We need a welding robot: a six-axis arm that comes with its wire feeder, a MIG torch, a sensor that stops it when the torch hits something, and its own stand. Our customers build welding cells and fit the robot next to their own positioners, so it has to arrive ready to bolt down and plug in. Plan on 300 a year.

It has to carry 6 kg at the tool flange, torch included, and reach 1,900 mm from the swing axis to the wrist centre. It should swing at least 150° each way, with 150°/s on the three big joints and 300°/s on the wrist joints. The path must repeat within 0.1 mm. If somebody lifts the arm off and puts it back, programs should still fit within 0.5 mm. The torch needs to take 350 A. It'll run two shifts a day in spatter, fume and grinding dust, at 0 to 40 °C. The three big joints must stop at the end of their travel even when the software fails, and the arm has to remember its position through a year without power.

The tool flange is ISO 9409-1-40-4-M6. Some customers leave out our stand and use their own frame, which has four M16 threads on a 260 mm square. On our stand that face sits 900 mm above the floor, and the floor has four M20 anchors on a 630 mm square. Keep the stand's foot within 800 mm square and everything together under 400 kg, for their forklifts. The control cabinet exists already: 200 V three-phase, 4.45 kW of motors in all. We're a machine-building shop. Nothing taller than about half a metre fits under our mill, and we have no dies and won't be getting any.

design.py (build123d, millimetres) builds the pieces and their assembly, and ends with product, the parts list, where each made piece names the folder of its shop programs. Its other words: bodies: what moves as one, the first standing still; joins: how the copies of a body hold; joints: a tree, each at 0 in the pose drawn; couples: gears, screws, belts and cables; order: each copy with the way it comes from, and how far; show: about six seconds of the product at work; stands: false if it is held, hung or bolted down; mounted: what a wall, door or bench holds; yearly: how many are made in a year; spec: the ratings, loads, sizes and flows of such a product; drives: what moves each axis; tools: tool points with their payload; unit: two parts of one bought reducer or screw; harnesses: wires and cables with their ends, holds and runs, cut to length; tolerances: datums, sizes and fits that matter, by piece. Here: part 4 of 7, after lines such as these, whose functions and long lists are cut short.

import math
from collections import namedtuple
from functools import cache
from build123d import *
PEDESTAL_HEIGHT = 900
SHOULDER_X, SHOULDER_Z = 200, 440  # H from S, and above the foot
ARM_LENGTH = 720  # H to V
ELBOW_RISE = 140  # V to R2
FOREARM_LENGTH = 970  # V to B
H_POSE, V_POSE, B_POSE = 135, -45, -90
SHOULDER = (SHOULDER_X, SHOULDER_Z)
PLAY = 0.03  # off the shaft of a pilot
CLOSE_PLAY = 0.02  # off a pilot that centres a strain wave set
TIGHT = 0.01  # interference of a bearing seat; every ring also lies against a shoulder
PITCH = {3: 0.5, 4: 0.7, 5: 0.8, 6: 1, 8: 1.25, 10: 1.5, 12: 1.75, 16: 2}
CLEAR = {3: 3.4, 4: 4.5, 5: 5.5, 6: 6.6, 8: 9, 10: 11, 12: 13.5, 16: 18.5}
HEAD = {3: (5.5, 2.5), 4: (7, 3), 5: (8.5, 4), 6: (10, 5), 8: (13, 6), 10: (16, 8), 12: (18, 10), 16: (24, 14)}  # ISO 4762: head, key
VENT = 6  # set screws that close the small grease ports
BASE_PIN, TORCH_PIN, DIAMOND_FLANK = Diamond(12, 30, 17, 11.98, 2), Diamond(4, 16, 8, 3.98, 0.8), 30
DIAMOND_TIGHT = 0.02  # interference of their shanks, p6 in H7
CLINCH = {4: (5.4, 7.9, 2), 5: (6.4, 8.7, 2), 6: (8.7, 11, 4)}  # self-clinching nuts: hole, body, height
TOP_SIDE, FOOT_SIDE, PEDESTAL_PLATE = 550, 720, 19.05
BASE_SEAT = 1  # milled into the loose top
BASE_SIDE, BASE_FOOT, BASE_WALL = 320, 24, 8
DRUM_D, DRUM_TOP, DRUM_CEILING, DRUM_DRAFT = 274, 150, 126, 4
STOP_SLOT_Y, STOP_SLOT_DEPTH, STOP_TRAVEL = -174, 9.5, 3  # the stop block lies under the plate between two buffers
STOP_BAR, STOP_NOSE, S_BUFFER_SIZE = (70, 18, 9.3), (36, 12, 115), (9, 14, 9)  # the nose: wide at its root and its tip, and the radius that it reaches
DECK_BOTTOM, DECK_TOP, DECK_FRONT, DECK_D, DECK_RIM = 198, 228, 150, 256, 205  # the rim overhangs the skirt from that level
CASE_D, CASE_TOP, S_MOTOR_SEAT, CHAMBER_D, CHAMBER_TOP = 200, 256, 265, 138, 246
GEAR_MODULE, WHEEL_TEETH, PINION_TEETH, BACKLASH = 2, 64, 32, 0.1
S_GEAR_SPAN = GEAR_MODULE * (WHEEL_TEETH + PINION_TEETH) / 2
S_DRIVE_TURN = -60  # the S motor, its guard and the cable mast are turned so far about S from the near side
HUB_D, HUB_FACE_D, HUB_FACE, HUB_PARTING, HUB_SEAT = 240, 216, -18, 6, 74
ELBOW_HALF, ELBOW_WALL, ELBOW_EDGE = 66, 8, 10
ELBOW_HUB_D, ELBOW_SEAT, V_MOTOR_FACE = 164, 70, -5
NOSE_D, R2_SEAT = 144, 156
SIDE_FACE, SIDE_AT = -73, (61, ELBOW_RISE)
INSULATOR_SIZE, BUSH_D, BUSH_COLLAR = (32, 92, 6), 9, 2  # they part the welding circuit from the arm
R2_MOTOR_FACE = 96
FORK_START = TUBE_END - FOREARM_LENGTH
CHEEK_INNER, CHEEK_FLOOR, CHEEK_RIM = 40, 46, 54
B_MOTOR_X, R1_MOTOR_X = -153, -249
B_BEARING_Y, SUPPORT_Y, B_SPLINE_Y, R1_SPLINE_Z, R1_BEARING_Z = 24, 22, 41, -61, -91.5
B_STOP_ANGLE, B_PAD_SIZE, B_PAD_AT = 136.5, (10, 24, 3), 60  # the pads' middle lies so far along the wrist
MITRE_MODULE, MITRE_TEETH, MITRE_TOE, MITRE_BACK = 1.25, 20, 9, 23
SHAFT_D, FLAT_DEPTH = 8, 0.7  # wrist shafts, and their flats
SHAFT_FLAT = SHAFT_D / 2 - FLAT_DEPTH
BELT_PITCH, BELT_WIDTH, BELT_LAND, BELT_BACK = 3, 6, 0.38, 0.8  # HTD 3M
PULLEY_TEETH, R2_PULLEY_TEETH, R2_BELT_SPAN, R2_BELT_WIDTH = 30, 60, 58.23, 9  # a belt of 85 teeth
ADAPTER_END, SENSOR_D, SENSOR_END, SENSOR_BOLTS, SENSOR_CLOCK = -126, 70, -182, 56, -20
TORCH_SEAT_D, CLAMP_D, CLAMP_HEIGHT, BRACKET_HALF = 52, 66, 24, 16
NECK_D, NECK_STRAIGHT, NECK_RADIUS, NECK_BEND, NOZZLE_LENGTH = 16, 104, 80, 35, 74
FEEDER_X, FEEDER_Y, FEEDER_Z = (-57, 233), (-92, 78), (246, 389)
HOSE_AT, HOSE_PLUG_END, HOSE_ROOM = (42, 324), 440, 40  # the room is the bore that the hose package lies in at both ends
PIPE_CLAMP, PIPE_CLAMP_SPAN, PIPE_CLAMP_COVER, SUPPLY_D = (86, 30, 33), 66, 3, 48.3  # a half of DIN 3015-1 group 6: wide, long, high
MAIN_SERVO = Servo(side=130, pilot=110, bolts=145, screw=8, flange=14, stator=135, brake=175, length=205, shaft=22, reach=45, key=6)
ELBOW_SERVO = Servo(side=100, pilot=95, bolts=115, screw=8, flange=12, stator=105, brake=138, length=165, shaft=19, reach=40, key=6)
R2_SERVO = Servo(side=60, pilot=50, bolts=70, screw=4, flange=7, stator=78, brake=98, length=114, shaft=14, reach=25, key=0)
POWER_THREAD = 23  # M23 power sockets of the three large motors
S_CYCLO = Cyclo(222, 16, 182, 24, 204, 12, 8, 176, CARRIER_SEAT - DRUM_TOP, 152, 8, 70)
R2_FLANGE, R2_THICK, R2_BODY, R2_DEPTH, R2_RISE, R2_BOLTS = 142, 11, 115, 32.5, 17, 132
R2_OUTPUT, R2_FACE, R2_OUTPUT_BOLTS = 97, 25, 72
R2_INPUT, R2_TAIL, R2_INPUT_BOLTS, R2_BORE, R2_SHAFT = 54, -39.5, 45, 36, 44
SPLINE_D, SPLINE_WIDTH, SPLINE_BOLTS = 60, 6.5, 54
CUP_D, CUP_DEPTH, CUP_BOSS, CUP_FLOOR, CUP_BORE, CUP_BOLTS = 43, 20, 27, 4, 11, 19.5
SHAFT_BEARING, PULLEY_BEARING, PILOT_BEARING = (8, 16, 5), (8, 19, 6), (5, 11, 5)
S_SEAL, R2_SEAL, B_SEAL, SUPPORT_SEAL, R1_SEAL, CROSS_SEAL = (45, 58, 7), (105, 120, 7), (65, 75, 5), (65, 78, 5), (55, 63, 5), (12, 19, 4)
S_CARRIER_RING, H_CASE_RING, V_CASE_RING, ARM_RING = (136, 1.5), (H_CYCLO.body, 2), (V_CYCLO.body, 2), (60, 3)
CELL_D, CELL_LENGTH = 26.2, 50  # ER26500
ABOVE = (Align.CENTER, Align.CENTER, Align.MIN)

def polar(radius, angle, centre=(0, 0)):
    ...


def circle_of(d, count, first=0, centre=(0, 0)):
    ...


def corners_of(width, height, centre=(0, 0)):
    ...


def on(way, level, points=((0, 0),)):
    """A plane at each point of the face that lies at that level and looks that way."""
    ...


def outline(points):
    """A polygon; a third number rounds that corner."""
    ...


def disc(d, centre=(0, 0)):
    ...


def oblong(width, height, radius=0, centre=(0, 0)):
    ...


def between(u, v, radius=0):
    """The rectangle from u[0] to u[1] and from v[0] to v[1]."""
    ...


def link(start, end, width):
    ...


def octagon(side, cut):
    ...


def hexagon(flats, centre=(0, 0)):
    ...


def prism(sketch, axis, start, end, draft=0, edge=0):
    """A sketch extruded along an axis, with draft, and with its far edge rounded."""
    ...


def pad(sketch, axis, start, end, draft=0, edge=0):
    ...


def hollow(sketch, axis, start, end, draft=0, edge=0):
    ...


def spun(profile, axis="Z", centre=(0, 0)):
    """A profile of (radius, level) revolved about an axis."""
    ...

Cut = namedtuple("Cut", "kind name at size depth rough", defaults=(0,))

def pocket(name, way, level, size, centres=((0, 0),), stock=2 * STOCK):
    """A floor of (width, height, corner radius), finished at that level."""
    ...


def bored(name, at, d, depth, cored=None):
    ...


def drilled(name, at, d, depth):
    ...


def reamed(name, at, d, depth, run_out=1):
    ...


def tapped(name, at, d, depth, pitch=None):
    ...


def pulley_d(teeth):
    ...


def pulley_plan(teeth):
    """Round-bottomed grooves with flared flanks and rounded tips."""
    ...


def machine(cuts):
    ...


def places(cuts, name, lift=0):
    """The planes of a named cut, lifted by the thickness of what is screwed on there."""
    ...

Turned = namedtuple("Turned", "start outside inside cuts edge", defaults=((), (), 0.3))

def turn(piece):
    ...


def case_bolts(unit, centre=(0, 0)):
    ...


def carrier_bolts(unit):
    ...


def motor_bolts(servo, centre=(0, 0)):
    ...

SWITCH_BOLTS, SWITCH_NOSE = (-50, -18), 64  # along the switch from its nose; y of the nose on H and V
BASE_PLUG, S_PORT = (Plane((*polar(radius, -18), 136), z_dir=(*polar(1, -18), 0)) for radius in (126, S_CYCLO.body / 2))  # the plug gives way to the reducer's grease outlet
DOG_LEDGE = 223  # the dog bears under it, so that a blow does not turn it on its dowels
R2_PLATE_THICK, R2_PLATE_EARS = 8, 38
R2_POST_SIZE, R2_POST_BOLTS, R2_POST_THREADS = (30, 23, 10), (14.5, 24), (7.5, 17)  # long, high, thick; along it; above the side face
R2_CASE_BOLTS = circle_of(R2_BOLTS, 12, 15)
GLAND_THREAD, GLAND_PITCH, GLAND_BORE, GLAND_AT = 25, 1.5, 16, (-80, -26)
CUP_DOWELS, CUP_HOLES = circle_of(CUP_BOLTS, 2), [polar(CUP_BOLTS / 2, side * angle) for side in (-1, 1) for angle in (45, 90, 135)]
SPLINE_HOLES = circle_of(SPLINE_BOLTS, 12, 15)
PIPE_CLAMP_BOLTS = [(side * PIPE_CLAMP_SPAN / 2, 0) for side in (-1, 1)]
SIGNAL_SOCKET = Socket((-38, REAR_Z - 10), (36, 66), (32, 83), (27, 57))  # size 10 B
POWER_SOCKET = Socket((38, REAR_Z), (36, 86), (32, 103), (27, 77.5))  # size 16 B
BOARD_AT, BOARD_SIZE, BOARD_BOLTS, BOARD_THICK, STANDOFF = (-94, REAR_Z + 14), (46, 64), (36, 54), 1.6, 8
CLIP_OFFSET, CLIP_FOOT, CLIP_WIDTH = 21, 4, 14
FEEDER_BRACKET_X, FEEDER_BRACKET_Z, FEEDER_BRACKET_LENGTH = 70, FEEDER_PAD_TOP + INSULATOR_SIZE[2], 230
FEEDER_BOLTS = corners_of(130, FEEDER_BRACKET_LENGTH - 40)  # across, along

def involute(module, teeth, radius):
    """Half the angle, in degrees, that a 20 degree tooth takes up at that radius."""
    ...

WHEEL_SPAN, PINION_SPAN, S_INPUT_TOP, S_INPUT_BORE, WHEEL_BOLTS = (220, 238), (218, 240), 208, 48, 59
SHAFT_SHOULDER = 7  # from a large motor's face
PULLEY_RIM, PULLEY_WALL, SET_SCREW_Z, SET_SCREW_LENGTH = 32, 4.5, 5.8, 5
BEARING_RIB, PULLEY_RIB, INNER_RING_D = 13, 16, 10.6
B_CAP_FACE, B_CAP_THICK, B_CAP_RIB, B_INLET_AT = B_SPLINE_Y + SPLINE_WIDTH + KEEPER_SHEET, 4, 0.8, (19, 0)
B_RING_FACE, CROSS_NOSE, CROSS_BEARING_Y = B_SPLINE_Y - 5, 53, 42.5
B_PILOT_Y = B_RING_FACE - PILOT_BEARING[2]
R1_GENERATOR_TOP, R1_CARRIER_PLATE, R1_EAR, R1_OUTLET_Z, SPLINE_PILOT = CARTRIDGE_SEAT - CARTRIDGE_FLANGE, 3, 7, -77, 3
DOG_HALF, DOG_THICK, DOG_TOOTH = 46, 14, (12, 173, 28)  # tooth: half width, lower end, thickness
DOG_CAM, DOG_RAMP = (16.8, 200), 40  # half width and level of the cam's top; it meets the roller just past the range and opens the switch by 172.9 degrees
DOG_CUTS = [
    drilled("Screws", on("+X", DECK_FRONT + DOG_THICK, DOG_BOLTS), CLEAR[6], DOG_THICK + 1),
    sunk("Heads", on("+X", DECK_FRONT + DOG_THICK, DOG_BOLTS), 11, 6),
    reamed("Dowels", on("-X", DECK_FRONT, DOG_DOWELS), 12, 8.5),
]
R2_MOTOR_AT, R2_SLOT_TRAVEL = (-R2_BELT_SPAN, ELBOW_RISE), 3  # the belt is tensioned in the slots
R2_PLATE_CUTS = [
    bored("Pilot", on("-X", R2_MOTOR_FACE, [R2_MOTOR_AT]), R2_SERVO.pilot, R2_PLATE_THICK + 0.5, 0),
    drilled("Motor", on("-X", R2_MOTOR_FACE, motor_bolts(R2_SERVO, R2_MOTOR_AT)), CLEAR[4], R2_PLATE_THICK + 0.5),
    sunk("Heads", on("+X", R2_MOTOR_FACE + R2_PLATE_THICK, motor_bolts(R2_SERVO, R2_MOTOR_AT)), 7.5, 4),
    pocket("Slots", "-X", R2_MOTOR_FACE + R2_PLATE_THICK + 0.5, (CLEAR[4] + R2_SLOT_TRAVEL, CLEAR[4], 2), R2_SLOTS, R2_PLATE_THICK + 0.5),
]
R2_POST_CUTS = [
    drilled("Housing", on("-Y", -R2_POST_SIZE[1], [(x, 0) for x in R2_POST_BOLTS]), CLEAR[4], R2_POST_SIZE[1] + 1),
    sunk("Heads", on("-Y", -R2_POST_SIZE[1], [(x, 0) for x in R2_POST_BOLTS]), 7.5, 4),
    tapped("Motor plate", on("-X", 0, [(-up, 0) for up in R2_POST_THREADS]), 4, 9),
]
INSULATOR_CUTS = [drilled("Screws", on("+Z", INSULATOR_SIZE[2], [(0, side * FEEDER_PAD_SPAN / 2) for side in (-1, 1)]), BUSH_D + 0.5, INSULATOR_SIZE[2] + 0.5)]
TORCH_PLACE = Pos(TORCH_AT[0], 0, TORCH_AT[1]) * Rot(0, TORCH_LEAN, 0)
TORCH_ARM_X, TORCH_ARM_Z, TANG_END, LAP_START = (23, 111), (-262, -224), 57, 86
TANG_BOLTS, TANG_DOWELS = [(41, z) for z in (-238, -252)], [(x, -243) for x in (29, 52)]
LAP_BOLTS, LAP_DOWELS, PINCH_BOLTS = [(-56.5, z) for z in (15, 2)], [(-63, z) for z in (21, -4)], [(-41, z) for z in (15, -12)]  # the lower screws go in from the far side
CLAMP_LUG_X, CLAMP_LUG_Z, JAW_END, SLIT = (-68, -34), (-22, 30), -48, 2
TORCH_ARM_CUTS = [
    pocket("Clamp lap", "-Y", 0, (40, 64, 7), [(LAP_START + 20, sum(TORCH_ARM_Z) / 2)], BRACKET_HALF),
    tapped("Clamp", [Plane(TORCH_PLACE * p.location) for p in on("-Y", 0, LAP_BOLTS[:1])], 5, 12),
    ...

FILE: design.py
TORCH_CLAMP_CUTS = [
    *[pocket("Ring face", way, side * CLAMP_HEIGHT / 2, (80, 84, 7), [(CLAMP_LUG_X[1] + 40, 0)], abs(z) - CLAMP_HEIGHT / 2) for way, side, z in zip(("-Z", "+Z"), (-1, 1), CLAMP_LUG_Z)],
    bored("Torch seat", on("+Z", CLAMP_HEIGHT / 2), TORCH_SEAT_D, CLAMP_HEIGHT + 0.5, 0),
    pocket("Lap", "+Y", 0, (40, 80, 7), [(JAW_END - 20, 0)], BRACKET_HALF),
    Cut("slit", "Slit", on("+Y", SLIT, [(JAW_END + 11, 0)]), (24, 2 * CLAMP_LUG_Z[1] + 4), SLIT),
    drilled("Arm", on("-Y", -BRACKET_HALF, LAP_BOLTS[:1]), CLEAR[5], BRACKET_HALF + 1),
    drilled("Pinch", on("-Y", -BRACKET_HALF, PINCH_BOLTS[:1]) + on("+Y", BRACKET_HALF, PINCH_BOLTS[1:]), CLEAR[5], BRACKET_HALF),
    tapped("Jaw", on("+Y", BRACKET_HALF, PINCH_BOLTS[:1]), 5, BRACKET_HALF),
    tapped("Far screws", on("-Y", -BRACKET_HALF, [LAP_BOLTS[1], PINCH_BOLTS[1]]), 5, BRACKET_HALF + 1),
    reamed("Arm dowels", on("+Y", 0, LAP_DOWELS), 4, 9),
    reamed("Torch key", on("+Y", CLAMP_D / 2), 4, 8),
]


def dog_plan():
    half, bottom, _ = DOG_TOOTH
    side = [(half, bottom, 2), (half, DECK_BOTTOM - 9, 7), (half + 21, DECK_BOTTOM, 7), (DOG_HALF, DECK_BOTTOM, 3), (DOG_HALF, DOG_LEDGE, 3)]
    return outline(side + [(-y, z, r) for y, z, r in side[::-1]])


def cam_plan():
    foot = polar(14, -DOG_RAMP, DOG_CAM)
    side = [(foot[0], DOG_TOOTH[1] - 1, 2), (*foot, 2), (*DOG_CAM, 4)]
    return outline(side + [(-y, z, r) for y, z, r in side[::-1]])


def r2_plate_plan():
    y, half, ear, root = R2_MOTOR_AT[0], R2_SERVO.side / 2, R2_PLATE_EARS + 5, SIDE_FACE - 2
    side = [(y + half, half, 5), (root, half, 3.5), (root, ear, 2), (SIDE_FACE - R2_POST_SIZE[1], ear, 2)]
    return outline([(u, ELBOW_RISE + v, r) for u, v, r in side] + [(u, ELBOW_RISE - v, r) for u, v, r in side[::-1]])


def torch_arm_plan():
    (back, front), (low, high) = TORCH_ARM_X, TORCH_ARM_Z
    return outline([(back, low, 16), (front, low, 3), (front, high, 8), (back, high, 16)])


def torch_clamp_plan():
    with BuildSketch() as plan:
        Circle(CLAMP_D / 2)
        add(between((CLAMP_LUG_X[0], 0), (-BRACKET_HALF, BRACKET_HALF)))
        fillet(plan.vertices().filter_by_position(Axis.X, -35, -20), 7)
    return plan.sketch


def torch_clamp_side():
    """The upright lug, and room for the ring."""
    (back, front), (low, high), clear = CLAMP_LUG_X, CLAMP_LUG_Z, CLAMP_D / 2 + 1
    return outline([(back, low, 12), (clear, low, 1), (clear, high - 12, 1), (front + 6, high - 12, 7), (front - 6, high, 12), (back, high, 12)])


def r2_post_plan():
    return between((0, R2_POST_SIZE[0]), (-R2_POST_SIZE[1], 0), 1)


def insulator_plan():
    return oblong(*INSULATOR_SIZE[:2], 4)


def make_r2_motor_post():
    with BuildPart() as post:
        pad(r2_post_plan(), "Z", -R2_POST_SIZE[2] / 2, R2_POST_SIZE[2] / 2)
        machine(R2_POST_CUTS)
    return post.part


def make_feeder_insulator():
    with BuildPart() as strip:
        pad(insulator_plan(), "Z", 0, INSULATOR_SIZE[2])
        machine(INSULATOR_CUTS)
    return strip.part


def stop_block_plan():
    """A bar with a nose toward S. The turret's pin meets the nose at 173.4 degrees."""
    (length, width, _), (root, tip, radius) = STOP_BAR, STOP_NOSE
    end = -radius - STOP_SLOT_Y
    side = [(length / 2, -width / 2, 2), (length / 2, width / 2, 2), (root / 2, width / 2, 4), (tip / 2, end - 13, 20), (tip / 2, end, 2)]
    return outline(side + [(-x, y, r) for x, y, r in side[::-1]])


def make_stop_block():
    with BuildPart() as block:
        pad(stop_block_plan(), "Z", 0, STOP_BAR[2])
    return block.part


def make_stop_dog():
    with BuildPart() as dog:
        pad(dog_plan(), "X", DECK_FRONT, DECK_FRONT + DOG_TOOTH[2])
        add(prism(cam_plan(), "X", DECK_FRONT, DECK_FRONT + DOG_TOOTH[2]), mode=Mode.INTERSECT)
        pad(dog_plan(), "X", DECK_FRONT, DECK_FRONT + DOG_THICK)
        machine(DOG_CUTS)
    return dog.part


def make_r2_motor_plate():
    with BuildPart() as plate:
        pad(r2_plate_plan(), "X", R2_MOTOR_FACE, R2_MOTOR_FACE + R2_PLATE_THICK)
        machine(R2_PLATE_CUTS)
    return plate.part


def make_torch_arm():
    with BuildPart() as arm:
        pad(torch_arm_plan(), "Y", -BRACKET_HALF, BRACKET_HALF)
        machine(TORCH_ARM_CUTS)
    return arm.part


def make_torch_clamp():
    with BuildPart() as clamp:
        pad(torch_clamp_plan(), "Z", *CLAMP_LUG_Z)
        add(prism(torch_clamp_side(), "Y", -CLAMP_D, CLAMP_D), mode=Mode.INTERSECT)
        machine(TORCH_CLAMP_CUTS)
    return clamp.part


def make_battery_board():
    with BuildPart() as board:
        with BuildSketch():
            Rectangle(*BOARD_SIZE)
            with GridLocations(*BOARD_BOLTS, 2, 2):
                Circle(1.6, mode=Mode.SUBTRACT)
        extrude(amount=BOARD_THICK)
    return board.part


# ================================================================ Bought pieces
def stepped(start, outside, inside=(), edge=0):
    turn(Turned(start, outside, inside, (), edge))


def pierce(d, points, start, end):
    with Locations(*[(x, y, min(start, end)) for x, y in points]):
        Cylinder(d / 2, abs(end - start), align=ABOVE, mode=Mode.SUBTRACT)


def threads(d, points, start, end, male=False, pitch=None):
    return [{"male": male, "d": d, "pitch": pitch or PITCH[d], "from": [x, y, start], "to": [x, y, end]} for x, y in points]


def sleeve(bore, outside, start, end, edge=0):
    with BuildPart() as ring:
        stepped(start, ((outside, end),), ((bore, end),), edge)
    return ring.part


# ---------------------------------------------------------------- Servo motors: the face is z = 0, the shaft points up, the sockets to +x
def servo_inside(servo):
    """Diameters of the lamination stack, the air gap and the bearings; the width of a bearing."""
    return round(0.86 * servo.side), round(0.52 * servo.side), round(2.2 * servo.shaft + 4), servo.flange - 1


def servo_sockets(servo):
    """The mouths of the power socket and of the encoder's."""
    if not servo.key:
        return [(servo.side / 2 + 2, y, -(servo.stator + servo.brake) / 2) for y in (-8, 8)]
    return [(servo.side / 2 + 12, 0, -50 if servo is MAIN_SERVO else -85), (0.32 * servo.side + 12, 0, -(servo.brake + servo.length) / 2)]


def servo_housing(servo):
    stack, _, seat, width = servo_inside(servo)
    with BuildPart() as housing:
        pad(oblong(servo.side, servo.side, 0.08 * servo.side), "Z", 0, -servo.flange)
        pad(octagon(servo.side, 0.3 * servo.side), "Z", -servo.flange, -servo.stator)
        pad(disc(servo.pilot - PLAY), "Z", 0, 5 if servo.key else 2.5)
        add(spun([(0, 6), (servo.shaft / 2 + 2, 6), (servo.shaft / 2 + 2, -1), (seat / 2, -1), (seat / 2, -servo.flange - 1), (stack / 2, -servo.flange - 1),
                  (stack / 2, width - servo.stator), (seat / 2, width - servo.stator), (seat / 2, -servo.stator), (0, -servo.stator)]), mode=Mode.SUBTRACT)
        pierce(CLEAR[servo.screw] if servo.key else servo.screw, motor_bolts(servo), 0, -servo.flange)
        if servo.key:
            x, _, z = servo_sockets(servo)[0]
            pad(oblong(28, 28, 3, (0, z)), "X", servo.side / 2, servo.side / 2 + 2)
            pad(disc(POWER_THREAD, (0, z)), "X", servo.side / 2, x)
    return housing.part


def servo_stator(servo):
    stack, gap, _, width = servo_inside(servo)
    with BuildPart() as stator:
        stepped(width + 4 - servo.stator, ((stack, -servo.flange - 5),), ((gap + 1, -servo.flange - 5),))
        pierce(0.11 * servo.side, circle_of((stack + gap) / 2, 12), 0, -servo.stator)
    return stator.part


def servo_rotor(servo):
    _, gap, _, width = servo_inside(servo)
    journal = servo.shaft + 3
    with BuildPart() as rotor:
        stepped(4 - servo.length, ((6, -servo.brake), (journal, width + 5 - servo.stator), (gap, -servo.flange - 6), (journal, SHAFT_SHOULDER if servo.key else 3), (servo.shaft - TIGHT, servo.reach)))
        if servo.key:  # DIN 6885 key and DIN 332 end thread
            pad(between((0, servo.shaft / 2 + 2.5), (-servo.key / 2, servo.key / 2)), "Z", SHAFT_SHOULDER + 4, servo.reach - 3)
            pierce(6, [(0, 0)], servo.reach, servo.reach - 18)
        else:
            hollow(between((servo.shaft / 2 - FLAT_DEPTH, servo.shaft), (-servo.shaft, servo.shaft)), "Z", 3.5, servo.reach)
    return rotor.part


def servo_bearing(servo):
    _, _, seat, width = servo_inside(servo)
    return sleeve(servo.shaft + 3 + PLAY, seat, 0, width)


def servo_brake(servo):
    with BuildPart() as brake:
        pad(octagon(servo.side, 0.3 * servo.side), "Z", -servo.stator, -servo.brake)
        hollow(disc(servo.shaft + 5), "Z", -servo.stator, -servo.brake)
        if not servo.key:
            for x, y, z in servo_sockets(servo):
                pad(oblong(12, 9, 0, (y, z)), "X", x - 8, x)
    return brake.part


def servo_encoder(servo):
    with BuildPart() as encoder:
        pad(disc(0.64 * servo.side), "Z", -servo.brake, -servo.length, 0, 3)
        hollow(disc(7), "Z", -servo.brake, 3 - servo.length)
        if servo.key:
            x, _, z = servo_sockets(servo)[1]
            pad(disc(12, (0, z)), "X", x - 16, x)
    return encoder.part


# ---------------------------------------------------------------- Cycloidal reducers; their angular contact pair carries the joint
CARRIER_THREAD = 22
S_CASE_PORT = Plane(Pos(0, 0, -DRUM_TOP) * S_PORT.location)


def cyclo_case(unit):
    with BuildPart() as case:
        top = unit.face - 10
        stepped(-unit.depth, ((unit.body - PLAY, 0), (unit.flange, unit.thick), (unit.body + 6 * (unit is S_CYCLO), top)), ((unit.carrier - 10, top - 8), (unit.carrier + 0.1, top)), 0.5)
        pierce(CLEAR[unit.case_screw], case_bolts(unit), 0, unit.thick)
        if unit is S_CYCLO:
            extrude(S_CASE_PORT * disc(VENT), -10, mode=Mode.SUBTRACT)
    return case.part


def cyclo_carrier(unit):
    with BuildPart() as carrier:
        stepped(-unit.depth, ((unit.carrier - 10.1, unit.face - 17.9), (unit.carrier - PLAY, unit.face)), ((unit.bore + 0.1, unit.face),), 0.5)
        if unit is S_CYCLO:
            pierce(CLEAR[unit.carrier_screw], carrier_bolts(unit), unit.face, -unit.depth)
        else:
            pierce(unit.carrier_screw, carrier_bolts(unit), unit.face, unit.face - CARRIER_THREAD)
            pierce(6, circle_of(ARM_RING[0] - 10, 3), unit.face, -unit.depth)  # the grease's way past the crank shafts
            hollow(disc(ARM_RING[0] - 3), "Z", unit.face, unit.face - 3)
    return carrier.part

def make_s_eccentric_shaft():
    """z as in the base."""
    with BuildPart() as shaft:
        start = DRUM_TOP - S_CYCLO.depth
        stepped(start, ((S_CYCLO.bore - PLAY, S_INPUT_TOP),), ((S_SEAL[1], start + S_SEAL[2]), (S_INPUT_BORE, S_INPUT_TOP)), 0.5)
        pierce(5, circle_of(WHEEL_BOLTS, 6), S_INPUT_TOP, S_INPUT_TOP - 12)
    return shaft.part


def input_gear_end(servo):
    return servo.reach + (66 if servo is MAIN_SERVO else 56)


def input_gear(unit, servo):
    """Sold with the reducer, whose planet gears it drives; z as on the motor."""
    with BuildPart() as gear:
        stepped(SHAFT_SHOULDER, ((unit.bore - 2, servo.reach + 8), (18, input_gear_end(servo) - 14), (unit.bore - 1, input_gear_end(servo))),
                ((servo.shaft, servo.reach + 1), (CLEAR[6], input_gear_end(servo))), 0.5)
        hollow(between((0, servo.shaft / 2 + 2.8), (-servo.key / 2, servo.key / 2)), "Z", 0, servo.reach)
    return gear.part


# ---------------------------------------------------------------- Strain wave reducers
def make_r2_reducer_housing():
    with BuildPart() as housing:
        stepped(-R2_DEPTH, ((R2_BODY - PLAY, 0), (R2_FLANGE, R2_THICK), (R2_BODY - PLAY, R2_RISE)), ((R2_INPUT + 0.1, 0), (R2_OUTPUT + 0.1, R2_RISE)), 0.5)
        pierce(CLEAR[5], R2_CASE_BOLTS, 0, R2_THICK)
    return housing.part


def make_r2_reducer_output():
    with BuildPart() as output:
        stepped(0.1, ((R2_OUTPUT - PLAY, R2_FACE),), ((R2_SHAFT + 0.1, R2_FACE),), 0.5)
        pierce(5, circle_of(R2_OUTPUT_BOLTS, 12), R2_FACE, R2_FACE - 12)
    return output.part


def make_r2_wave_generator():
    with BuildPart() as shaft:
        stepped(R2_TAIL, ((R2_INPUT - PLAY, 0), (R2_SHAFT, R2_FACE - 1)), ((R2_BORE, R2_FACE - 1),), 0.3)
        pierce(4, circle_of(R2_INPUT_BOLTS, 6), R2_TAIL, R2_TAIL + 8)
    return shaft.part


def make_circular_spline():
    with BuildPart() as spline:
        stepped(0, ((SPLINE_D - CLOSE_PLAY, SPLINE_WIDTH),), ((CUP_D + 0.2, SPLINE_WIDTH),), 0.3)
        pierce(CLEAR[3], SPLINE_HOLES, 0, SPLINE_WIDTH)
    return spline.part


def make_flexspline():
    with BuildPart() as cup:
        stepped(-CUP_DEPTH, ((CUP_BOSS, 2 - CUP_DEPTH), (CUP_D, SPLINE_WIDTH - 0.5)), ((CUP_BORE, 2.6 - CUP_DEPTH), (CUP_D - 1.2, SPLINE_WIDTH - 0.5)))
        stepped(-CUP_DEPTH, ((CUP_BOSS, CUP_FLOOR - CUP_DEPTH),), ((CUP_BORE, CUP_FLOOR - CUP_DEPTH),))
        pierce(CLEAR[4], CUP_HOLES, -CUP_DEPTH, 0)
        pierce(4, CUP_DOWELS, -CUP_DEPTH, 0)
    return cup.part


def flatted_bore(start, flat_end, end):
    with BuildSketch() as bore:
        Circle(SHAFT_D / 2)
        add(between((SHAFT_FLAT + 0.02, SHAFT_D), (-SHAFT_D, SHAFT_D)), mode=Mode.SUBTRACT)
    hollow(bore.sketch, "Z", start, flat_end)
    hollow(disc(SHAFT_D), "Z", flat_end, end)


def wave_generator(length):
    with BuildPart() as generator:
        stepped(0, ((CUP_D - 1.4, SPLINE_WIDTH - 0.5), (INNER_RING_D, length)))
        flatted_bore(0, SPLINE_WIDTH - 0.5, length)
        pierce(6, circle_of(CUP_BOLTS, 6), 0, SPLINE_WIDTH)
    return generator.part


def make_mitre_gear():
    """The apex of its pitch cone is the origin; the first tooth stands on +x."""
    cone = MITRE_MODULE * MITRE_TEETH / math.sqrt(2)
    virtual = MITRE_TEETH * math.sqrt(2)
    flank = [polar(cone + h * MITRE_MODULE, involute(MITRE_MODULE, virtual, cone + h * MITRE_MODULE), (-cone, 0)) for h in (-1.6, -0.5, 0.25, 1)]
    toe, root = 0.74, 1.25 * MITRE_MODULE / math.sqrt(2)
    heel = cone / math.sqrt(2)
    with BuildPart() as tooth:
        for share in (toe, 1):
            with BuildSketch(Plane((heel * share, 0, heel * share), x_dir=(1, 0, -1), z_dir=(1, 0, 1))):
                Polygon(*[(u * share, side * v * share) for side in (-1, 1) for u, v in flank[::-side]], align=None)
        loft(ruled=True)
    with BuildPart() as gear:
        add(spun([(0, MITRE_TOE), (5.5, MITRE_TOE), (5.5, (heel + root) * toe - 0.2), ((heel - root) * toe - 0.2, (heel + root) * toe - 0.2), (heel - root + 0.1, heel + root + 0.1),
                  (9.5, heel + 3.3), (8, heel + 3.3), (8, MITRE_BACK - 0.5), (INNER_RING_D / 2, MITRE_BACK - 0.5), (INNER_RING_D / 2, MITRE_BACK), (0, MITRE_BACK)]))
        with PolarLocations(0, MITRE_TEETH):
            add(tooth.part)
        flatted_bore(MITRE_TOE, MITRE_BACK - 2.5, MITRE_BACK)
    return gear.part


def motor_pulley(servo, offset, width, screw):
    start, end, hub = offset - width / 2 - 0.6, offset + width / 2 + 0.6, servo.shaft + 2 * PULLEY_WALL
    with BuildPart() as pulley:
        stepped(3, ((hub, start - 1), (PULLEY_RIM, start), (hub, end), (PULLEY_RIM, end + 1)))
        pad(pulley_plan(PULLEY_TEETH), "Z", start, end)
        hollow(disc(servo.shaft), "Z", 0, end + 1)
        hollow(disc(screw, (0, SET_SCREW_Z)), "X", 0, hub)
    return pulley.part


def timing_belt(span, teeth, width=BELT_WIDTH):
    """Round the motor's pulley at the origin and one of so many teeth at x = span; its teeth are left off."""
    with BuildPart() as belt:
        for grow, mode in ((BELT_LAND + BELT_BACK, Mode.ADD), (0, Mode.SUBTRACT)):
            small, large = pulley_d(PULLEY_TEETH) / 2 + grow, pulley_d(teeth) / 2 + grow
            angle = 90 + math.degrees(math.asin((large - small) / span))
            with BuildSketch():
                with BuildLine():
                    first = CenterArc((0, 0), small, angle, 360 - 2 * angle)
                    second = CenterArc((span, 0), large, -angle, 2 * angle)
                    Line(first @ 1, second @ 0)
                    Line(second @ 1, first @ 0)
                make_face()
            extrude(amount=width / 2, both=True, mode=mode)
    return belt.part


# ---------------------------------------------------------------- Bearings, seals and fasteners
def inner_ring(bore, outside, width):
    return sleeve(bore, bore + 0.325 * (outside - bore), 0, width, 0.2)


def outer_ring(bore, outside, width):
    """With its balls or rollers."""
    with BuildPart() as ring:
        shoulder = outside - 0.325 * (outside - bore)
        stepped(0, ((outside, width),), ((shoulder, 0.6), (bore + 0.325 * (outside - bore) + 0.1, width - 0.6), (shoulder, width)), 0.2)
    return ring.part


def lip_seal(bore, outside, width):
    """Drawn free: the lip is 0.3 a side under the shaft, the jacket 0.15 over the seat."""
    r, rim = bore / 2 - 0.3, outside / 2 + 0.15
    with BuildPart() as seal:
        add(spun([(r + 0.6, 0), (rim, 0), (rim, width), (rim - 1.2, width), (rim - 1.2, 1.2), (r + 1.8, 1.2), (r + 1.8, width - 1), (r, width - 1), (r, width - 2), (r + 0.6, width - 3)]))
    return seal.part


@cache
def cap_screw(d, length):
    head, key = HEAD[d]
    with BuildPart() as screw:
        add(spun([(0, -length), (0.38 * d, -length), (d / 2, 0.12 * d - length), (d / 2, 0), (head / 2, 0), (head / 2, 0.9 * d), (0.45 * head, d), (0, d)]))
        hollow(hexagon(key), "Z", d, 0.45 * d)
    return screw.part


def make_stop_plate_screw():
    """ISO 7380 M5 x 12."""
    with BuildPart() as screw:
        add(spun([(0, -12), (1.9, -12), (2.5, -11.4), (2.5, 0), (4.75, 0), (4.75, 0.4), (3.2, 2.75, 2), (0, 2.75)]))
        hollow(hexagon(3), "Z", 2.75, 0.8)
    return screw.part


def socket_plug(d, length, key):
    with BuildPart() as plug:
        stepped(-length, ((d, 0),), edge=min(0.12 * d, 0.8))
        hollow(hexagon(key), "Z", 0, -0.5 * length)
    return plug.part


def diamond_pin(size):
    """The shank lies under z = 0. The head bears on two lands, at +y and -y, and has room along x."""
    shank, head, top = (size.d + DIAMOND_TIGHT) / 2, size.head / 2, size.length - size.grip
    slope, edge = math.tan(math.radians(DIAMOND_FLANK)), size.d / 10
    apex = math.sqrt(head ** 2 - (size.land / 2) ** 2) + size.land / 2 / slope
    with BuildPart() as pin:
        add(spun([(0, 0), (head, 0), (head, top - edge), (head - edge, top), (0, top)]))
        add(prism(outline([(apex * slope, 0), (0, apex), (-apex * slope, 0), (0, -apex)]), "Z", 0, top), mode=Mode.INTERSECT)
        add(spun([(0, -size.grip), (shank - edge, -size.grip), (shank, edge - size.grip), (shank, 0), (0, 0)]))
    return pin.part


def make_lifting_eye():
    """DIN 580 M10."""
    with BuildPart() as eye:
        add(spun([(0, -17), (5, -17), (5, 0), (12.5, 0), (12.5, 4), (8, 8), (0, 8)]))
        with Locations(Pos(0, 0, 23) * Rot(0, 90, 0)):
            Torus(17.5, 5)
    return eye.part


def buffer_sleeve(d, height, pin):
    with BuildPart() as buffer:
        pad(disc(d), "Z", 0, height, 0, 2)
        hollow(disc(pin - 0.6), "Z", 0, height)
    return buffer.part


def make_s_stop_buffer():
    with BuildPart() as cushion:
        pad(oblong(*S_BUFFER_SIZE[:2], 3.5), "Z", 0, S_BUFFER_SIZE[2])
    return cushion.part


def make_b_stop_pad():
    with BuildPart() as cushion:
        pad(oblong(*B_PAD_SIZE[:2], 1), "Z", 0, B_PAD_SIZE[2])
    return cushion.part


def make_insulating_bush():
    with BuildPart() as bush:
        stepped(-8, ((BUSH_D, 0), (18, BUSH_COLLAR)), ((6.2, BUSH_COLLAR),))
    return bush.part


def o_ring(bore, cord):
    with BuildPart() as ring:
        Torus((bore + cord) / 2, cord / 2)
    return ring.part


def clinch_nut(d):
    hole, body, height = CLINCH[d]
    with BuildPart() as nut:
        stepped(-0.9, ((hole, 0), (body, height)), ((d, height),))
    return nut.part


def make_earth_nut():
    with BuildPart() as nut:
        pad(hexagon(8), "Z", 0, 4.7)
        pad(disc(7.5), "Z", 4.7, 6.2, 20)
        hollow(disc(5), "Z", 0, 6.2)
    return nut.part


POST_LENGTH = 65


def make_tie_post():
    with BuildPart() as post:
        pad(hexagon(8), "Z", 0, POST_LENGTH)
        hollow(disc(5), "Z", 0, 12)
    return post.part


# ---------------------------------------------------------------- Electrical fittings
SWITCH_SIZE, ROLLER_D = (58, 30, 18), 12
INSERT_SEAT, INSERT_TAIL = 14, 4
GLAND_LENGTH, ANCHOR_AT, ANCHOR_THICK = 22, FORK_START + 20, 16


def make_limit_switch():
    """The lever is set on its shaft to trail, so that a dog passes under the roller; it is drawn in one with the body."""
    length, width, height = SWITCH_SIZE
    with BuildPart() as switch:
        pad(between((-length, 0), (-width / 2, width / 2), 3), "Z", 0, height, 0, 1.5)
        pad(disc(7, (-11, height)), "X", -12, 0)
        pad(link((-11, height), (0, height), 6), "X", 0, 7)
        pad(disc(4, (0, height)), "X", 7, 9)
        pad(disc(ROLLER_D, (0, height)), "X", 9, 18)
        pierce(CLEAR[4], [(x, 0) for x in SWITCH_BOLTS], 0, height)
    return switch.part


def lined_clip(bore, outside):
    """Origin under its screw; what it holds runs along x. Band and lining are drawn as one."""
    centre = (CLIP_OFFSET, outside / 2)
    with BuildPart() as clip:
        pad(disc(outside - 0.2, centre), "X", -CLIP_WIDTH / 2, CLIP_WIDTH / 2)
        pad(between((-7, CLIP_OFFSET), (0, CLIP_FOOT)), "X", -CLIP_WIDTH / 2, CLIP_WIDTH / 2)
        hollow(disc(bore, centre), "X", -CLIP_WIDTH, CLIP_WIDTH)
        pierce(CLEAR[6], [(0, 0)], 0, CLIP_FOOT)
    return clip.part


def make_supply_clamp_half():
    with BuildPart() as half:
        pad(oblong(*PIPE_CLAMP[:2], 3), "Z", 0, PIPE_CLAMP[2])
        hollow(disc(SUPPLY_D, (0, PIPE_CLAMP[2])), "Y", -PIPE_CLAMP[1], PIPE_CLAMP[1])
        pierce(CLEAR[6], PIPE_CLAMP_BOLTS, 0, PIPE_CLAMP[2])
    return half.part


def make_supply_clamp_cover():
    with BuildPart() as cover:
        pad(oblong(*PIPE_CLAMP[:2], 3), "Z", 0, PIPE_CLAMP_COVER)
        pierce(CLEAR[6], PIPE_CLAMP_BOLTS, 0, PIPE_CLAMP_COVER)
    return cover.part


def make_loom_gland_half():
    """Two close round the loom once its plugs are through the wall, and are screwed in together; their catches are left off."""
    with BuildPart() as body:
        pad(hexagon(GLAND_THREAD + 4), "Z", 0, 6)
        pad(disc(GLAND_THREAD + 2), "Z", 6, GLAND_LENGTH, 0, 4)
        pad(disc(GLAND_THREAD), "Z", 0, -ELBOW_WALL)
        hollow(disc(GLAND_BORE), "Z", -ELBOW_WALL, GLAND_LENGTH)
        split(bisect_by=Plane.YZ)
    return body.part


def make_grommet():
    with BuildPart() as grommet:
        stepped(-BASE_WALL - 1.5, ((15, -BASE_WALL), (12, 0), (16, 2)), ((7, 2),))
    return grommet.part


def cable_plug(bore, over_size, cable):
    """Its two ribs are drawn free, so much over the bore."""
    with BuildPart() as plug:
        stepped(0, ((bore + over_size, 5), (bore - 2, ANCHOR_THICK - 5), (bore + over_size, ANCHOR_THICK)), ((cable, ANCHOR_THICK),), min(1.5, over_size / 2))
    return plug.part


def socket_housing(socket):
    width, height = socket.opening
    with BuildPart() as housing:
        pad(oblong(43, height + 27, 4), "Z", 0, 4)
        pad(oblong(43, height + 7, 4), "Z", 4, 28)
        for side in (-1, 1):  # locking levers
            pad(link((side * (height / 2 - 13), 16), (side * (height / 2 - 3), 34), 8), "X", -25, 25)
        hollow(oblong(width, height, 2), "Z", 0, 40)
        hollow(oblong(43, height + 14), "Z", 28, 40)
        for centre in corners_of(*socket.insert_bolts):
            pad(oblong(10, 10, 2, centre), "Z", 0, INSERT_SEAT)
        pierce(3, corners_of(*socket.insert_bolts), 0, INSERT_SEAT)
        pierce(CLEAR[4], corners_of(*socket.bolts), 0, 4)
    return housing.part


def socket_insert(socket, *contacts):
    """Each set of contacts is their diameter and their places."""
    width, height = socket.opening
    with BuildPart() as insert:
        pad(oblong(width - 2, height - 20, 2), "Z", -INSERT_TAIL, 26)
        pad(oblong(width - 2, height - 2, 2), "Z", INSERT_SEAT, INSERT_SEAT + 3)
        pierce(CLEAR[3], corners_of(*socket.insert_bolts), 0, 26)
        for d, points in contacts:
            pierce(d, points, 16, 26)
    return insert.part


def make_socket_insert():
    return socket_insert(SIGNAL_SOCKET, (2.5, [(5 * (i - 2.5), 6 * (j - 3)) for i in range(6) for j in range(7)]))


def make_power_socket_insert():
    """Three modules with three large and four small contacts each, and one with twelve small ones."""
    rows = [14.6 * (k - 1.5) for k in range(4)]
    small = [(7 * (i - 1.5), y) for i in range(4) for y in [row + 4 for row in rows] + [rows[3], rows[3] - 4]]
    return socket_insert(POWER_SOCKET, (5, [(10 * i, row - 2) for i in (-1, 0, 1) for row in rows[:3]]), (2.5, small))


MOTOR_PLUG_LENGTH = 64
BOOT_SIZE, BOOT_OUTLET = (60, 64, 82), 58  # back from the socket, wide, deep; the cable's level


def make_motor_plug():
    """Origin at the socket's mouth."""
    with BuildPart() as plug:
        stepped(-8, ((28, 10), (25, 44), (27, 54), (19, MOTOR_PLUG_LENGTH)), edge=0.8)
        hollow(disc(POWER_THREAD), "Z", -8, 0)
    return plug.part


def make_h_power_plug():
    """Origin at the socket's mouth, z away from the motor; the cable leaves toward -x."""
    back, width, depth = BOOT_SIZE
    with BuildPart() as plug:
        for side in (-1, 1):
            pad(outline([(-back, 0, 6), (24, 0, 6), (24, 42, 10), (-12, depth, 10), (-back, depth, 10)]), "Y", 0, side * width / 2, 0, 5)
        stepped(-8, ((28, 0),), ((POWER_THREAD, 0),))
    return plug.part


def make_encoder_battery():
    with BuildPart() as battery:
        stepped(-CELL_LENGTH / 2, ((CELL_D, CELL_LENGTH / 2),), edge=1)
    return battery.part


# ---------------------------------------------------------------- Collision sensor: coordinates of the wrist
SENSOR_ROOM, SENSOR_FLOOR, STEM_D, STEM_END, SENSOR_SCREW_SEAT = 44, SENSOR_END + 6, 27, -220, ADAPTER_END - 14
SENSOR_SOCKET = (24, -SENSOR_D / 2 - 5, ADAPTER_END - 14)


def make_sensor_housing():
    r = SENSOR_D / 2
    with BuildPart() as housing:
        add(spun([(0, ADAPTER_END), (r - 1, ADAPTER_END), (r - 1, SENSOR_END + 16), (r + 1, SENSOR_END + 14), (r + 1, SENSOR_END - 3, 7), (19, SENSOR_END - 3), (17, SENSOR_END - 13, 2),
                  (STEM_D / 2, SENSOR_END - 13), (STEM_D / 2, SENSOR_FLOOR), (SENSOR_ROOM / 2, SENSOR_FLOOR), (SENSOR_ROOM / 2, ADAPTER_END - 5), (0, ADAPTER_END - 5)]))
        pad(oblong(16, 20, 4, (13, SENSOR_SOCKET[2])), "Y", -26, SENSOR_SOCKET[1] - 7, 0, 2)
        pad(disc(9, SENSOR_SOCKET[1:]), "X", 13, SENSOR_SOCKET[0])
        pad(oblong(20, 30, 2, (10, ADAPTER_END - 21)), "Y", -24, -r - 1)  # switch cover
        pad(disc(6, (6, ADAPTER_END - 29)), "Y", -r, -r - 4, 0, 1)  # lamp
        pierce(CLEAR[4], circle_of(SENSOR_BOLTS, 4, SENSOR_CLOCK), ADAPTER_END, SENSOR_SCREW_SEAT)
        pierce(8, circle_of(SENSOR_BOLTS, 4, SENSOR_CLOCK), SENSOR_SCREW_SEAT, SENSOR_END - 4)
    return housing.part


def make_sensor_stem():
    with BuildPart() as stem:
        stepped(STEM_END - 11, ((10, STEM_END - 4), (18, STEM_END), (STEM_D, SENSOR_FLOOR), (SENSOR_ROOM - 1, SENSOR_FLOOR + 6)), edge=1)
        pad(outline([(0, STEM_END + 20), (22, STEM_END + 20, 6), (TANG_END, TORCH_ARM_Z[1], 6), (TANG_END, TORCH_ARM_Z[0] + 3, 3), (28, TORCH_ARM_Z[0] + 3, 8), (16, STEM_END + 1), (0, STEM_END + 1)]), "Y", 0, 12)
        for d, points in ((5, TANG_BOLTS), (4, TANG_DOWELS)):
            for p in points:
                hollow(disc(d, p), "Y", 0, 12)
    return stem.part


def make_sensor_spring():
    return sleeve(28, 38, SENSOR_FLOOR + 6, ADAPTER_END - 5)


# ---------------------------------------------------------------- Torch: origin in the clamp, z toward the hose
TORCH_TOP, TORCH_FITTING, NECK_TAIL = 88, 14, 22
RELIEF_WIRE, RELIEF_COILS = 3.5, ((5, 4.5), (11, 9))  # turns and pitch, from the housing outward
RELIEF_LEAN, PLUG_SPRING_LEAN, PLUG_SPRING_TURN = 3, 12, 35
NOZZLE_PLACE = Pos(-NECK_RADIUS, 0, -NECK_STRAIGHT) * Rot(0, NECK_BEND, 0) * Pos(NECK_RADIUS, 0, -NECK_TAIL) * Rot(180, 0, 0)


def make_torch_body():
    half = CLAMP_HEIGHT / 2
    with BuildPart() as body:
        add(spun([(15, -half), (TORCH_SEAT_D / 2, -half), (TORCH_SEAT_D / 2, half), (30.5, half), (30.5, 29), (30, 29.5), (31, 30), (31, 50, 60), (24.5, TORCH_TOP, 1),
                  (HOSE_ROOM / 2, TORCH_TOP), (HOSE_ROOM / 2, TORCH_FITTING), (15, TORCH_FITTING)]))
        with Locations(Rot(0, 0, -35)):
            add(prism(oblong(15, 10, 2, (0, 21)), "X", 28, 31.5))  # wire inch button
        hollow(between((-2.02, 2.02), (-half, 3)), "Y", TORCH_SEAT_D / 2 - 3.5, TORCH_SEAT_D / 2)  # keyway
    return body.part


def make_torch_power_tube():
    with BuildPart() as tube:
        stepped(-36, ((30, TORCH_FITTING),), ((NECK_D, -8), (6, TORCH_FITTING)))
    return tube.part


def make_torch_nut():
    with BuildPart() as nut:
        add(spun([(15, -CLAMP_HEIGHT / 2), (24.5, -CLAMP_HEIGHT / 2), (23.5, -39, 3), (17, -40), (16, -55, 2), (NECK_D / 2, -55), (NECK_D / 2, -36), (15, -36)]))
        pierce(5, circle_of(50, 16), -CLAMP_HEIGHT / 2 - 3, -42)
    return nut.part


def make_neck_collar():
    with BuildPart() as collar:
        pad(hexagon(23), "Z", -55, -68)
        pad(disc(22.5), "Z", -68, -76, 0, 2)
        hollow(disc(NECK_D), "Z", -55, -76)
    return collar.part


def make_swan_neck():
    with BuildPart() as neck:
        with BuildLine(Plane.XZ):
            Line((0, -8), (0, -NECK_STRAIGHT))
            CenterArc((-NECK_RADIUS, -NECK_STRAIGHT), NECK_RADIUS, 0, -NECK_BEND)
            end = polar(NECK_RADIUS, -NECK_BEND, (-NECK_RADIUS, -NECK_STRAIGHT))
            Line(end, polar(NECK_TAIL, -90 - NECK_BEND, end))
        with BuildSketch(Plane.XY.offset(-8)):
            Circle(NECK_D / 2)
            Circle(3, mode=Mode.SUBTRACT)
        sweep()
    return neck.part


def make_gas_nozzle():
    with BuildPart() as nozzle:
        ribs = [p for z in (8, 14, 20, 38) for p in ((12.5, z), (12, z + 0.6), (12.5, z + 1.2))]
        add(spun([(NECK_D / 2, -4), (11, -4), (12.5, 0), *ribs, (12.5, NOZZLE_LENGTH - 18, 30), (9, NOZZLE_LENGTH), (7.5, NOZZLE_LENGTH), (10, NOZZLE_LENGTH - 18), (10, 0), (NECK_D / 2, 0)]))
    return nozzle.part


def make_tip_holder():
    with BuildPart() as holder:
        stepped(0, ((20, 14), (13, 44)), ((6, 44),))
        hollow(disc(2.5, (0, 24)), "X", -10, 10)  # gas outlets
    return holder.part


def make_contact_tip():
    with BuildPart() as tip:
        add(spun([(0.7, 36), (3, 36), (3, 44), (4.5, 44), (4.5, NOZZLE_LENGTH - 8), (2.5, NOZZLE_LENGTH - 1), (0.7, NOZZLE_LENGTH - 1)]))
    return tip.part


def make_strain_relief(lean):
    """An open coil round each end of the hose package, which bends with it. The turns that are screwed into the housing are left off."""
    radius, level = (HOSE_ROOM + RELIEF_WIRE) / 2, 0
    with BuildPart() as relief:
        points = [(radius, 0, 0)]
        for turns, pitch in RELIEF_COILS:
            points += [(*polar(radius, 30 * k), level + pitch * k / 12) for k in range(1, 12 * turns + 1)]
            level += turns * pitch
        with BuildLine():
            coil = Spline([(x + z * math.tan(math.radians(lean)), y, z) for x, y, z in points])
        with BuildSketch(Plane(coil @ 0, z_dir=coil % 0)):
            Circle(RELIEF_WIRE / 2)
        sweep(is_frenet=True)
        split(bisect_by=Plane.XY)
    return relief.part


# ---------------------------------------------------------------- Wire feeder: coordinates of the elbow
FEEDER_WALL, FEED_ROLL_D, FEED_ROLLS_X = 2, 30, (70, 120)  # inside
COUPLINGS_AT, COUPLING_LENGTH = [(-72, z) for z in (338, 306, 275)], 22
BRAKE_AIR_AT = (14, 346)  # an angled fitting beside the torch socket feeds the torch's wire brake
SUPPLY_X = FEEDER_X[0] - 30  # the supply socket stands in line with the rolls
COUPLING_WALLS = ((FEEDER_X[1], 1, COUPLINGS_AT), (FEEDER_X[0], -1, COUPLINGS_AT[1:]))
EURO_THREAD, EURO_LENGTH = 42, 14  # central torch connector, EN 60974-12
PLUG_FITTING = FEEDER_X[1] + EURO_LENGTH + 18  # the lines end here, inside the plug
WIRE_Y, WIRE_Z = HOSE_AT
FEED_ROLLS = [(x, WIRE_Z + side * (FEED_ROLL_D + 0.4) / 2) for x in FEED_ROLLS_X for side in (-1, 1)]
DRIVE_BOLTS = [(FEED_ROLLS_X[0] - 18, WIRE_Z + 28), (FEED_ROLLS_X[1] + 14, WIRE_Z - 32)]


def make_feeder_case():
    inside = [(low + FEEDER_WALL, high - FEEDER_WALL) for low, high in (FEEDER_X, FEEDER_Z)]
    with BuildPart() as case:
        pad(between(FEEDER_X, FEEDER_Z, 4), "Y", FEEDER_Y[0] + FEEDER_WALL, FEEDER_Y[1])
        hollow(between(*inside, 2), "Y", FEEDER_Y[0], FEEDER_Y[1] - FEEDER_WALL)
        for x, z in LID_BOLTS:
            pad(between((x - 8, x + 8), (FEEDER_Z[0], z + 7)), "Y", FEEDER_Y[0] + FEEDER_WALL, FEEDER_Y[0] + 8)
            hollow(disc(5, (x, z)), "Y", FEEDER_Y[0], FEEDER_Y[0] + 8)
        pad(disc(EURO_THREAD, HOSE_AT), "X", FEEDER_X[1], FEEDER_X[1] + EURO_LENGTH)
        pad(oblong(60, 84, 4, (WIRE_Y, WIRE_Z - 10)), "X", FEEDER_X[1], FEEDER_X[1] + 2)  # flange of the torch socket
        pad(oblong(14, 12, 2, BRAKE_AIR_AT), "X", FEEDER_X[1], FEEDER_X[1] + 16, 0, 1.5)
        pad(disc(18, (-26, 318)), "X", FEEDER_X[1], FEEDER_X[1] + 16, 3, 2)  # knob
        pad(disc(13, (-51, 272)) - disc(8, (-51, 272)), "X", FEEDER_X[1], FEEDER_X[1] + 2)  # bezel of a socket
        for p in ((-42, 304), (-42, 372), (-84, 322), (-84, 290)):  # rivet heads
            pad(disc(5, p), "X", FEEDER_X[1], FEEDER_X[1] + 1.5, 0, 1)
        for x, way, points in COUPLING_WALLS:
            for p in points:
                pad(disc(18, p), "X", x, x - 8 * way)
                hollow(disc(10, p), "X", x, x - 8 * way)
        for p in DRIVE_BOLTS:
            hollow(disc(CLEAR[5], p), "Y", FEEDER_Y[1], FEEDER_Y[1] - FEEDER_WALL)
        pad(disc(46, HOSE_AT), "X", FEEDER_X[0], SUPPLY_X, 0, 3)
        hollow(disc(6, HOSE_AT), "X", SUPPLY_X, FEEDER_X[1] + EURO_LENGTH)
        pierce(CLEAR[5], [(FEEDER_BRACKET_X + x, y) for y, x in FEEDER_BOLTS], FEEDER_Z[0], FEEDER_Z[0] + FEEDER_WALL)
    return case.part


LID_BOLTS = [(x, FEEDER_Z[0] + 14) for x in (FEEDER_X[0] + 18, FEEDER_X[1] - 40)]


def make_feeder_lid():
    with BuildPart() as lid:
        pad(between(FEEDER_X, FEEDER_Z, 4), "Y", FEEDER_Y[0] + FEEDER_WALL, FEEDER_Y[0], 0, 1)
        for p in LID_BOLTS:
            hollow(disc(CLEAR[5], p), "Y", FEEDER_Y[0], FEEDER_Y[0] + FEEDER_WALL)
    return lid.part


def make_feed_drive():
    with BuildPart() as drive:
        pad(between((FEED_ROLLS_X[0] - 30, FEED_ROLLS_X[1] + 25), (WIRE_Z - 45, WIRE_Z + 40), 8), "Y", WIRE_Y + 6, FEEDER_Y[1] - FEEDER_WALL)
        pad(disc(48, (sum(FEED_ROLLS_X) / 2, WIRE_Z - 50)), "Y", WIRE_Y + 10, -60, 0, 4)  # gear motor
        for p in FEED_ROLLS + DRIVE_BOLTS:
            hollow(disc(5, p), "Y", WIRE_Y + 6, FEEDER_Y[1])
    return drive.part


def make_feed_roll():
    with BuildPart() as roll:
        r = FEED_ROLL_D / 2
        add(spun([(2.75, -6), (r, -6), (r, -0.8), (r - 0.8, 0), (r, 0.8), (r, 6), (2.75, 6)]))
    return roll.part


def make_feeder_coupling():
    with BuildPart() as coupling:
        pad(hexagon(17), "Z", 0, 5)
        stepped(5, ((13, 9), (17, COUPLING_LENGTH),), edge=0.8)
        pad(disc(10), "Z", 0, -7)
        hollow(disc(6), "Z", -7, COUPLING_LENGTH)
    return coupling.part


def make_hose_plug():
    """Euro plug of the hose package; z is x of the elbow."""
    start, end, room = FEEDER_X[1] + EURO_LENGTH, HOSE_PLUG_END, HOSE_ROOM / 2
    with BuildPart() as plug:
        add(spun([(3, start), (EURO_THREAD / 2, start), (EURO_THREAD / 2, start - 11), (26, start - 11), (26, start + 20, 3), (23, start + 22), (23, end - 46), (25, end - 40), (24.5, end, 1),
                  (room, end), (room, PLUG_FITTING), (3, PLUG_FITTING)]))
    return plug.part


# ================================================================ Places
GROUND = Pos(0, 0, PEDESTAL_HEIGHT)
PEDESTAL_TOP = GROUND * Pos(0, 0, BASE_SEAT - PEDESTAL_PLATE)
ARM = GROUND * Pos(SHOULDER_X, 0, SHOULDER_Z) * Rot(0, 90 - H_POSE, 0)
ELBOW = ARM * Pos(0, 0, ARM_LENGTH) * Rot(0, -V_POSE, 0)
FOREARM = ELBOW * Pos(0, 0, ELBOW_RISE)
WRIST = FOREARM * Pos(FOREARM_LENGTH, 0, 0)
TORCH = WRIST * TORCH_PLACE


def seats(frame, way, level, points):
    return [frame * p.location for p in on(way, level, points)]


def seat(frame, way, level, point=(0, 0), spin=0):
    return seats(frame, way, level, [point])[0] * Rot(0, 0, spin)


def diamond_seat(frame, way, holes):
    """At the second of two dowel holes, with x along the line to the first."""
    first, second = on(way, 0, holes)
    return frame * Plane(second.origin, x_dir=first.origin - second.origin, z_dir=second.z_dir).location


def over(frame, cuts, name, lift=0):
    return [frame * p.location for p in places(cuts, name, lift)]


def lifted(locations, lift):
    return [place * Pos(0, 0, lift) for place in locations]


S_DRIVE = GROUND * Rot(0, 0, S_DRIVE_TURN)
S_REDUCER, S_MOTOR = seat(GROUND, "+Z", DRUM_TOP), seat(S_DRIVE, "-Z", S_MOTOR_SEAT, (0, -S_GEAR_SPAN))
S_PINION_PLACE = seat(S_DRIVE, "+Z", 0, (0, -S_GEAR_SPAN))
S_WHEEL_PLACE = S_DRIVE * Rot(0, 0, 180 / WHEEL_TEETH)

H_REDUCER, H_MOTOR = seat(GROUND, "+Y", HUB_SEAT, SHOULDER), seat(GROUND, "+Y", HUB_FACE, SHOULDER, 90)
H_PLUG = Plane((H_MOTOR * Pos(servo_sockets(MAIN_SERVO)[0])).position, x_dir=(1, 0, 0), z_dir=(0, 0, -1)).location
V_REDUCER, V_MOTOR = seat(ELBOW, "+Y", ELBOW_SEAT), seat(ELBOW, "+Y", V_MOTOR_FACE, spin=180)
MOTOR_PLUGS = [seat(motor * Pos(servo_sockets(servo)[0]), "+X", 0) for motor, servo in ((S_MOTOR, MAIN_SERVO), (V_MOTOR, ELBOW_SERVO))]
R2_AXIS, R2_REDUCER, R2_MOTOR = seat(FOREARM, "+X", 0), seat(FOREARM, "+X", R2_SEAT), seat(ELBOW, "+X", R2_MOTOR_FACE, R2_MOTOR_AT)
LEFT, RIGHT = seat(WRIST, "+Y", 0), seat(WRIST, "-Y", 0)  # along B, to the reducer and to the mitre gears
B_MOTOR, R1_MOTOR = seat(WRIST, "+Y", CHEEK_FLOOR, (B_MOTOR_X, 0), 180), seat(WRIST, "-Y", -CHEEK_FLOOR, (R1_MOTOR_X, 0), 180)
B_REDUCER, R1_REDUCER = LEFT * Pos(0, 0, B_SPLINE_Y), WRIST * Pos(0, 0, R1_SPLINE_Z)
CROSS = RIGHT * Rot(0, 0, 180 / MITRE_TEETH)
MAIN_MOTORS, WRIST_MOTORS = (S_MOTOR, H_MOTOR), (B_MOTOR, R1_MOTOR)
SHAFT_BEARINGS = [seat(RIGHT, "+Z", MITRE_BACK), seat(WRIST, "+Z", R1_GENERATOR_TOP), seat(WRIST, "+Z", -MITRE_BACK - SHAFT_BEARING[2])]
PULLEY_BEARINGS, B_PILOT = [seat(LEFT, "+Z", B_CAP_FACE), seat(RIGHT, "+Z", CROSS_BEARING_Y)], seat(LEFT, "+Z", B_PILOT_Y)
SHAFT_ENDS = [seat(B_PILOT, "-Z", 0), seat(CROSS, "-Z", MITRE_TOE), seat(R1_REDUCER, "-Z", 0), seat(WRIST, "+Z", -MITRE_TOE)]
PINION_END = seat(S_PINION_PLACE, "-Z", PINION_SPAN[0])
WASHER_THICK, M3_WASHER, M6_WASHER, END_WASHER_THICK, ANCHOR_WASHER, EARTH_LUG, EARTH_WASHER = 0.8, 0.5, 1.6, 3, 3, 0.8, 1.2
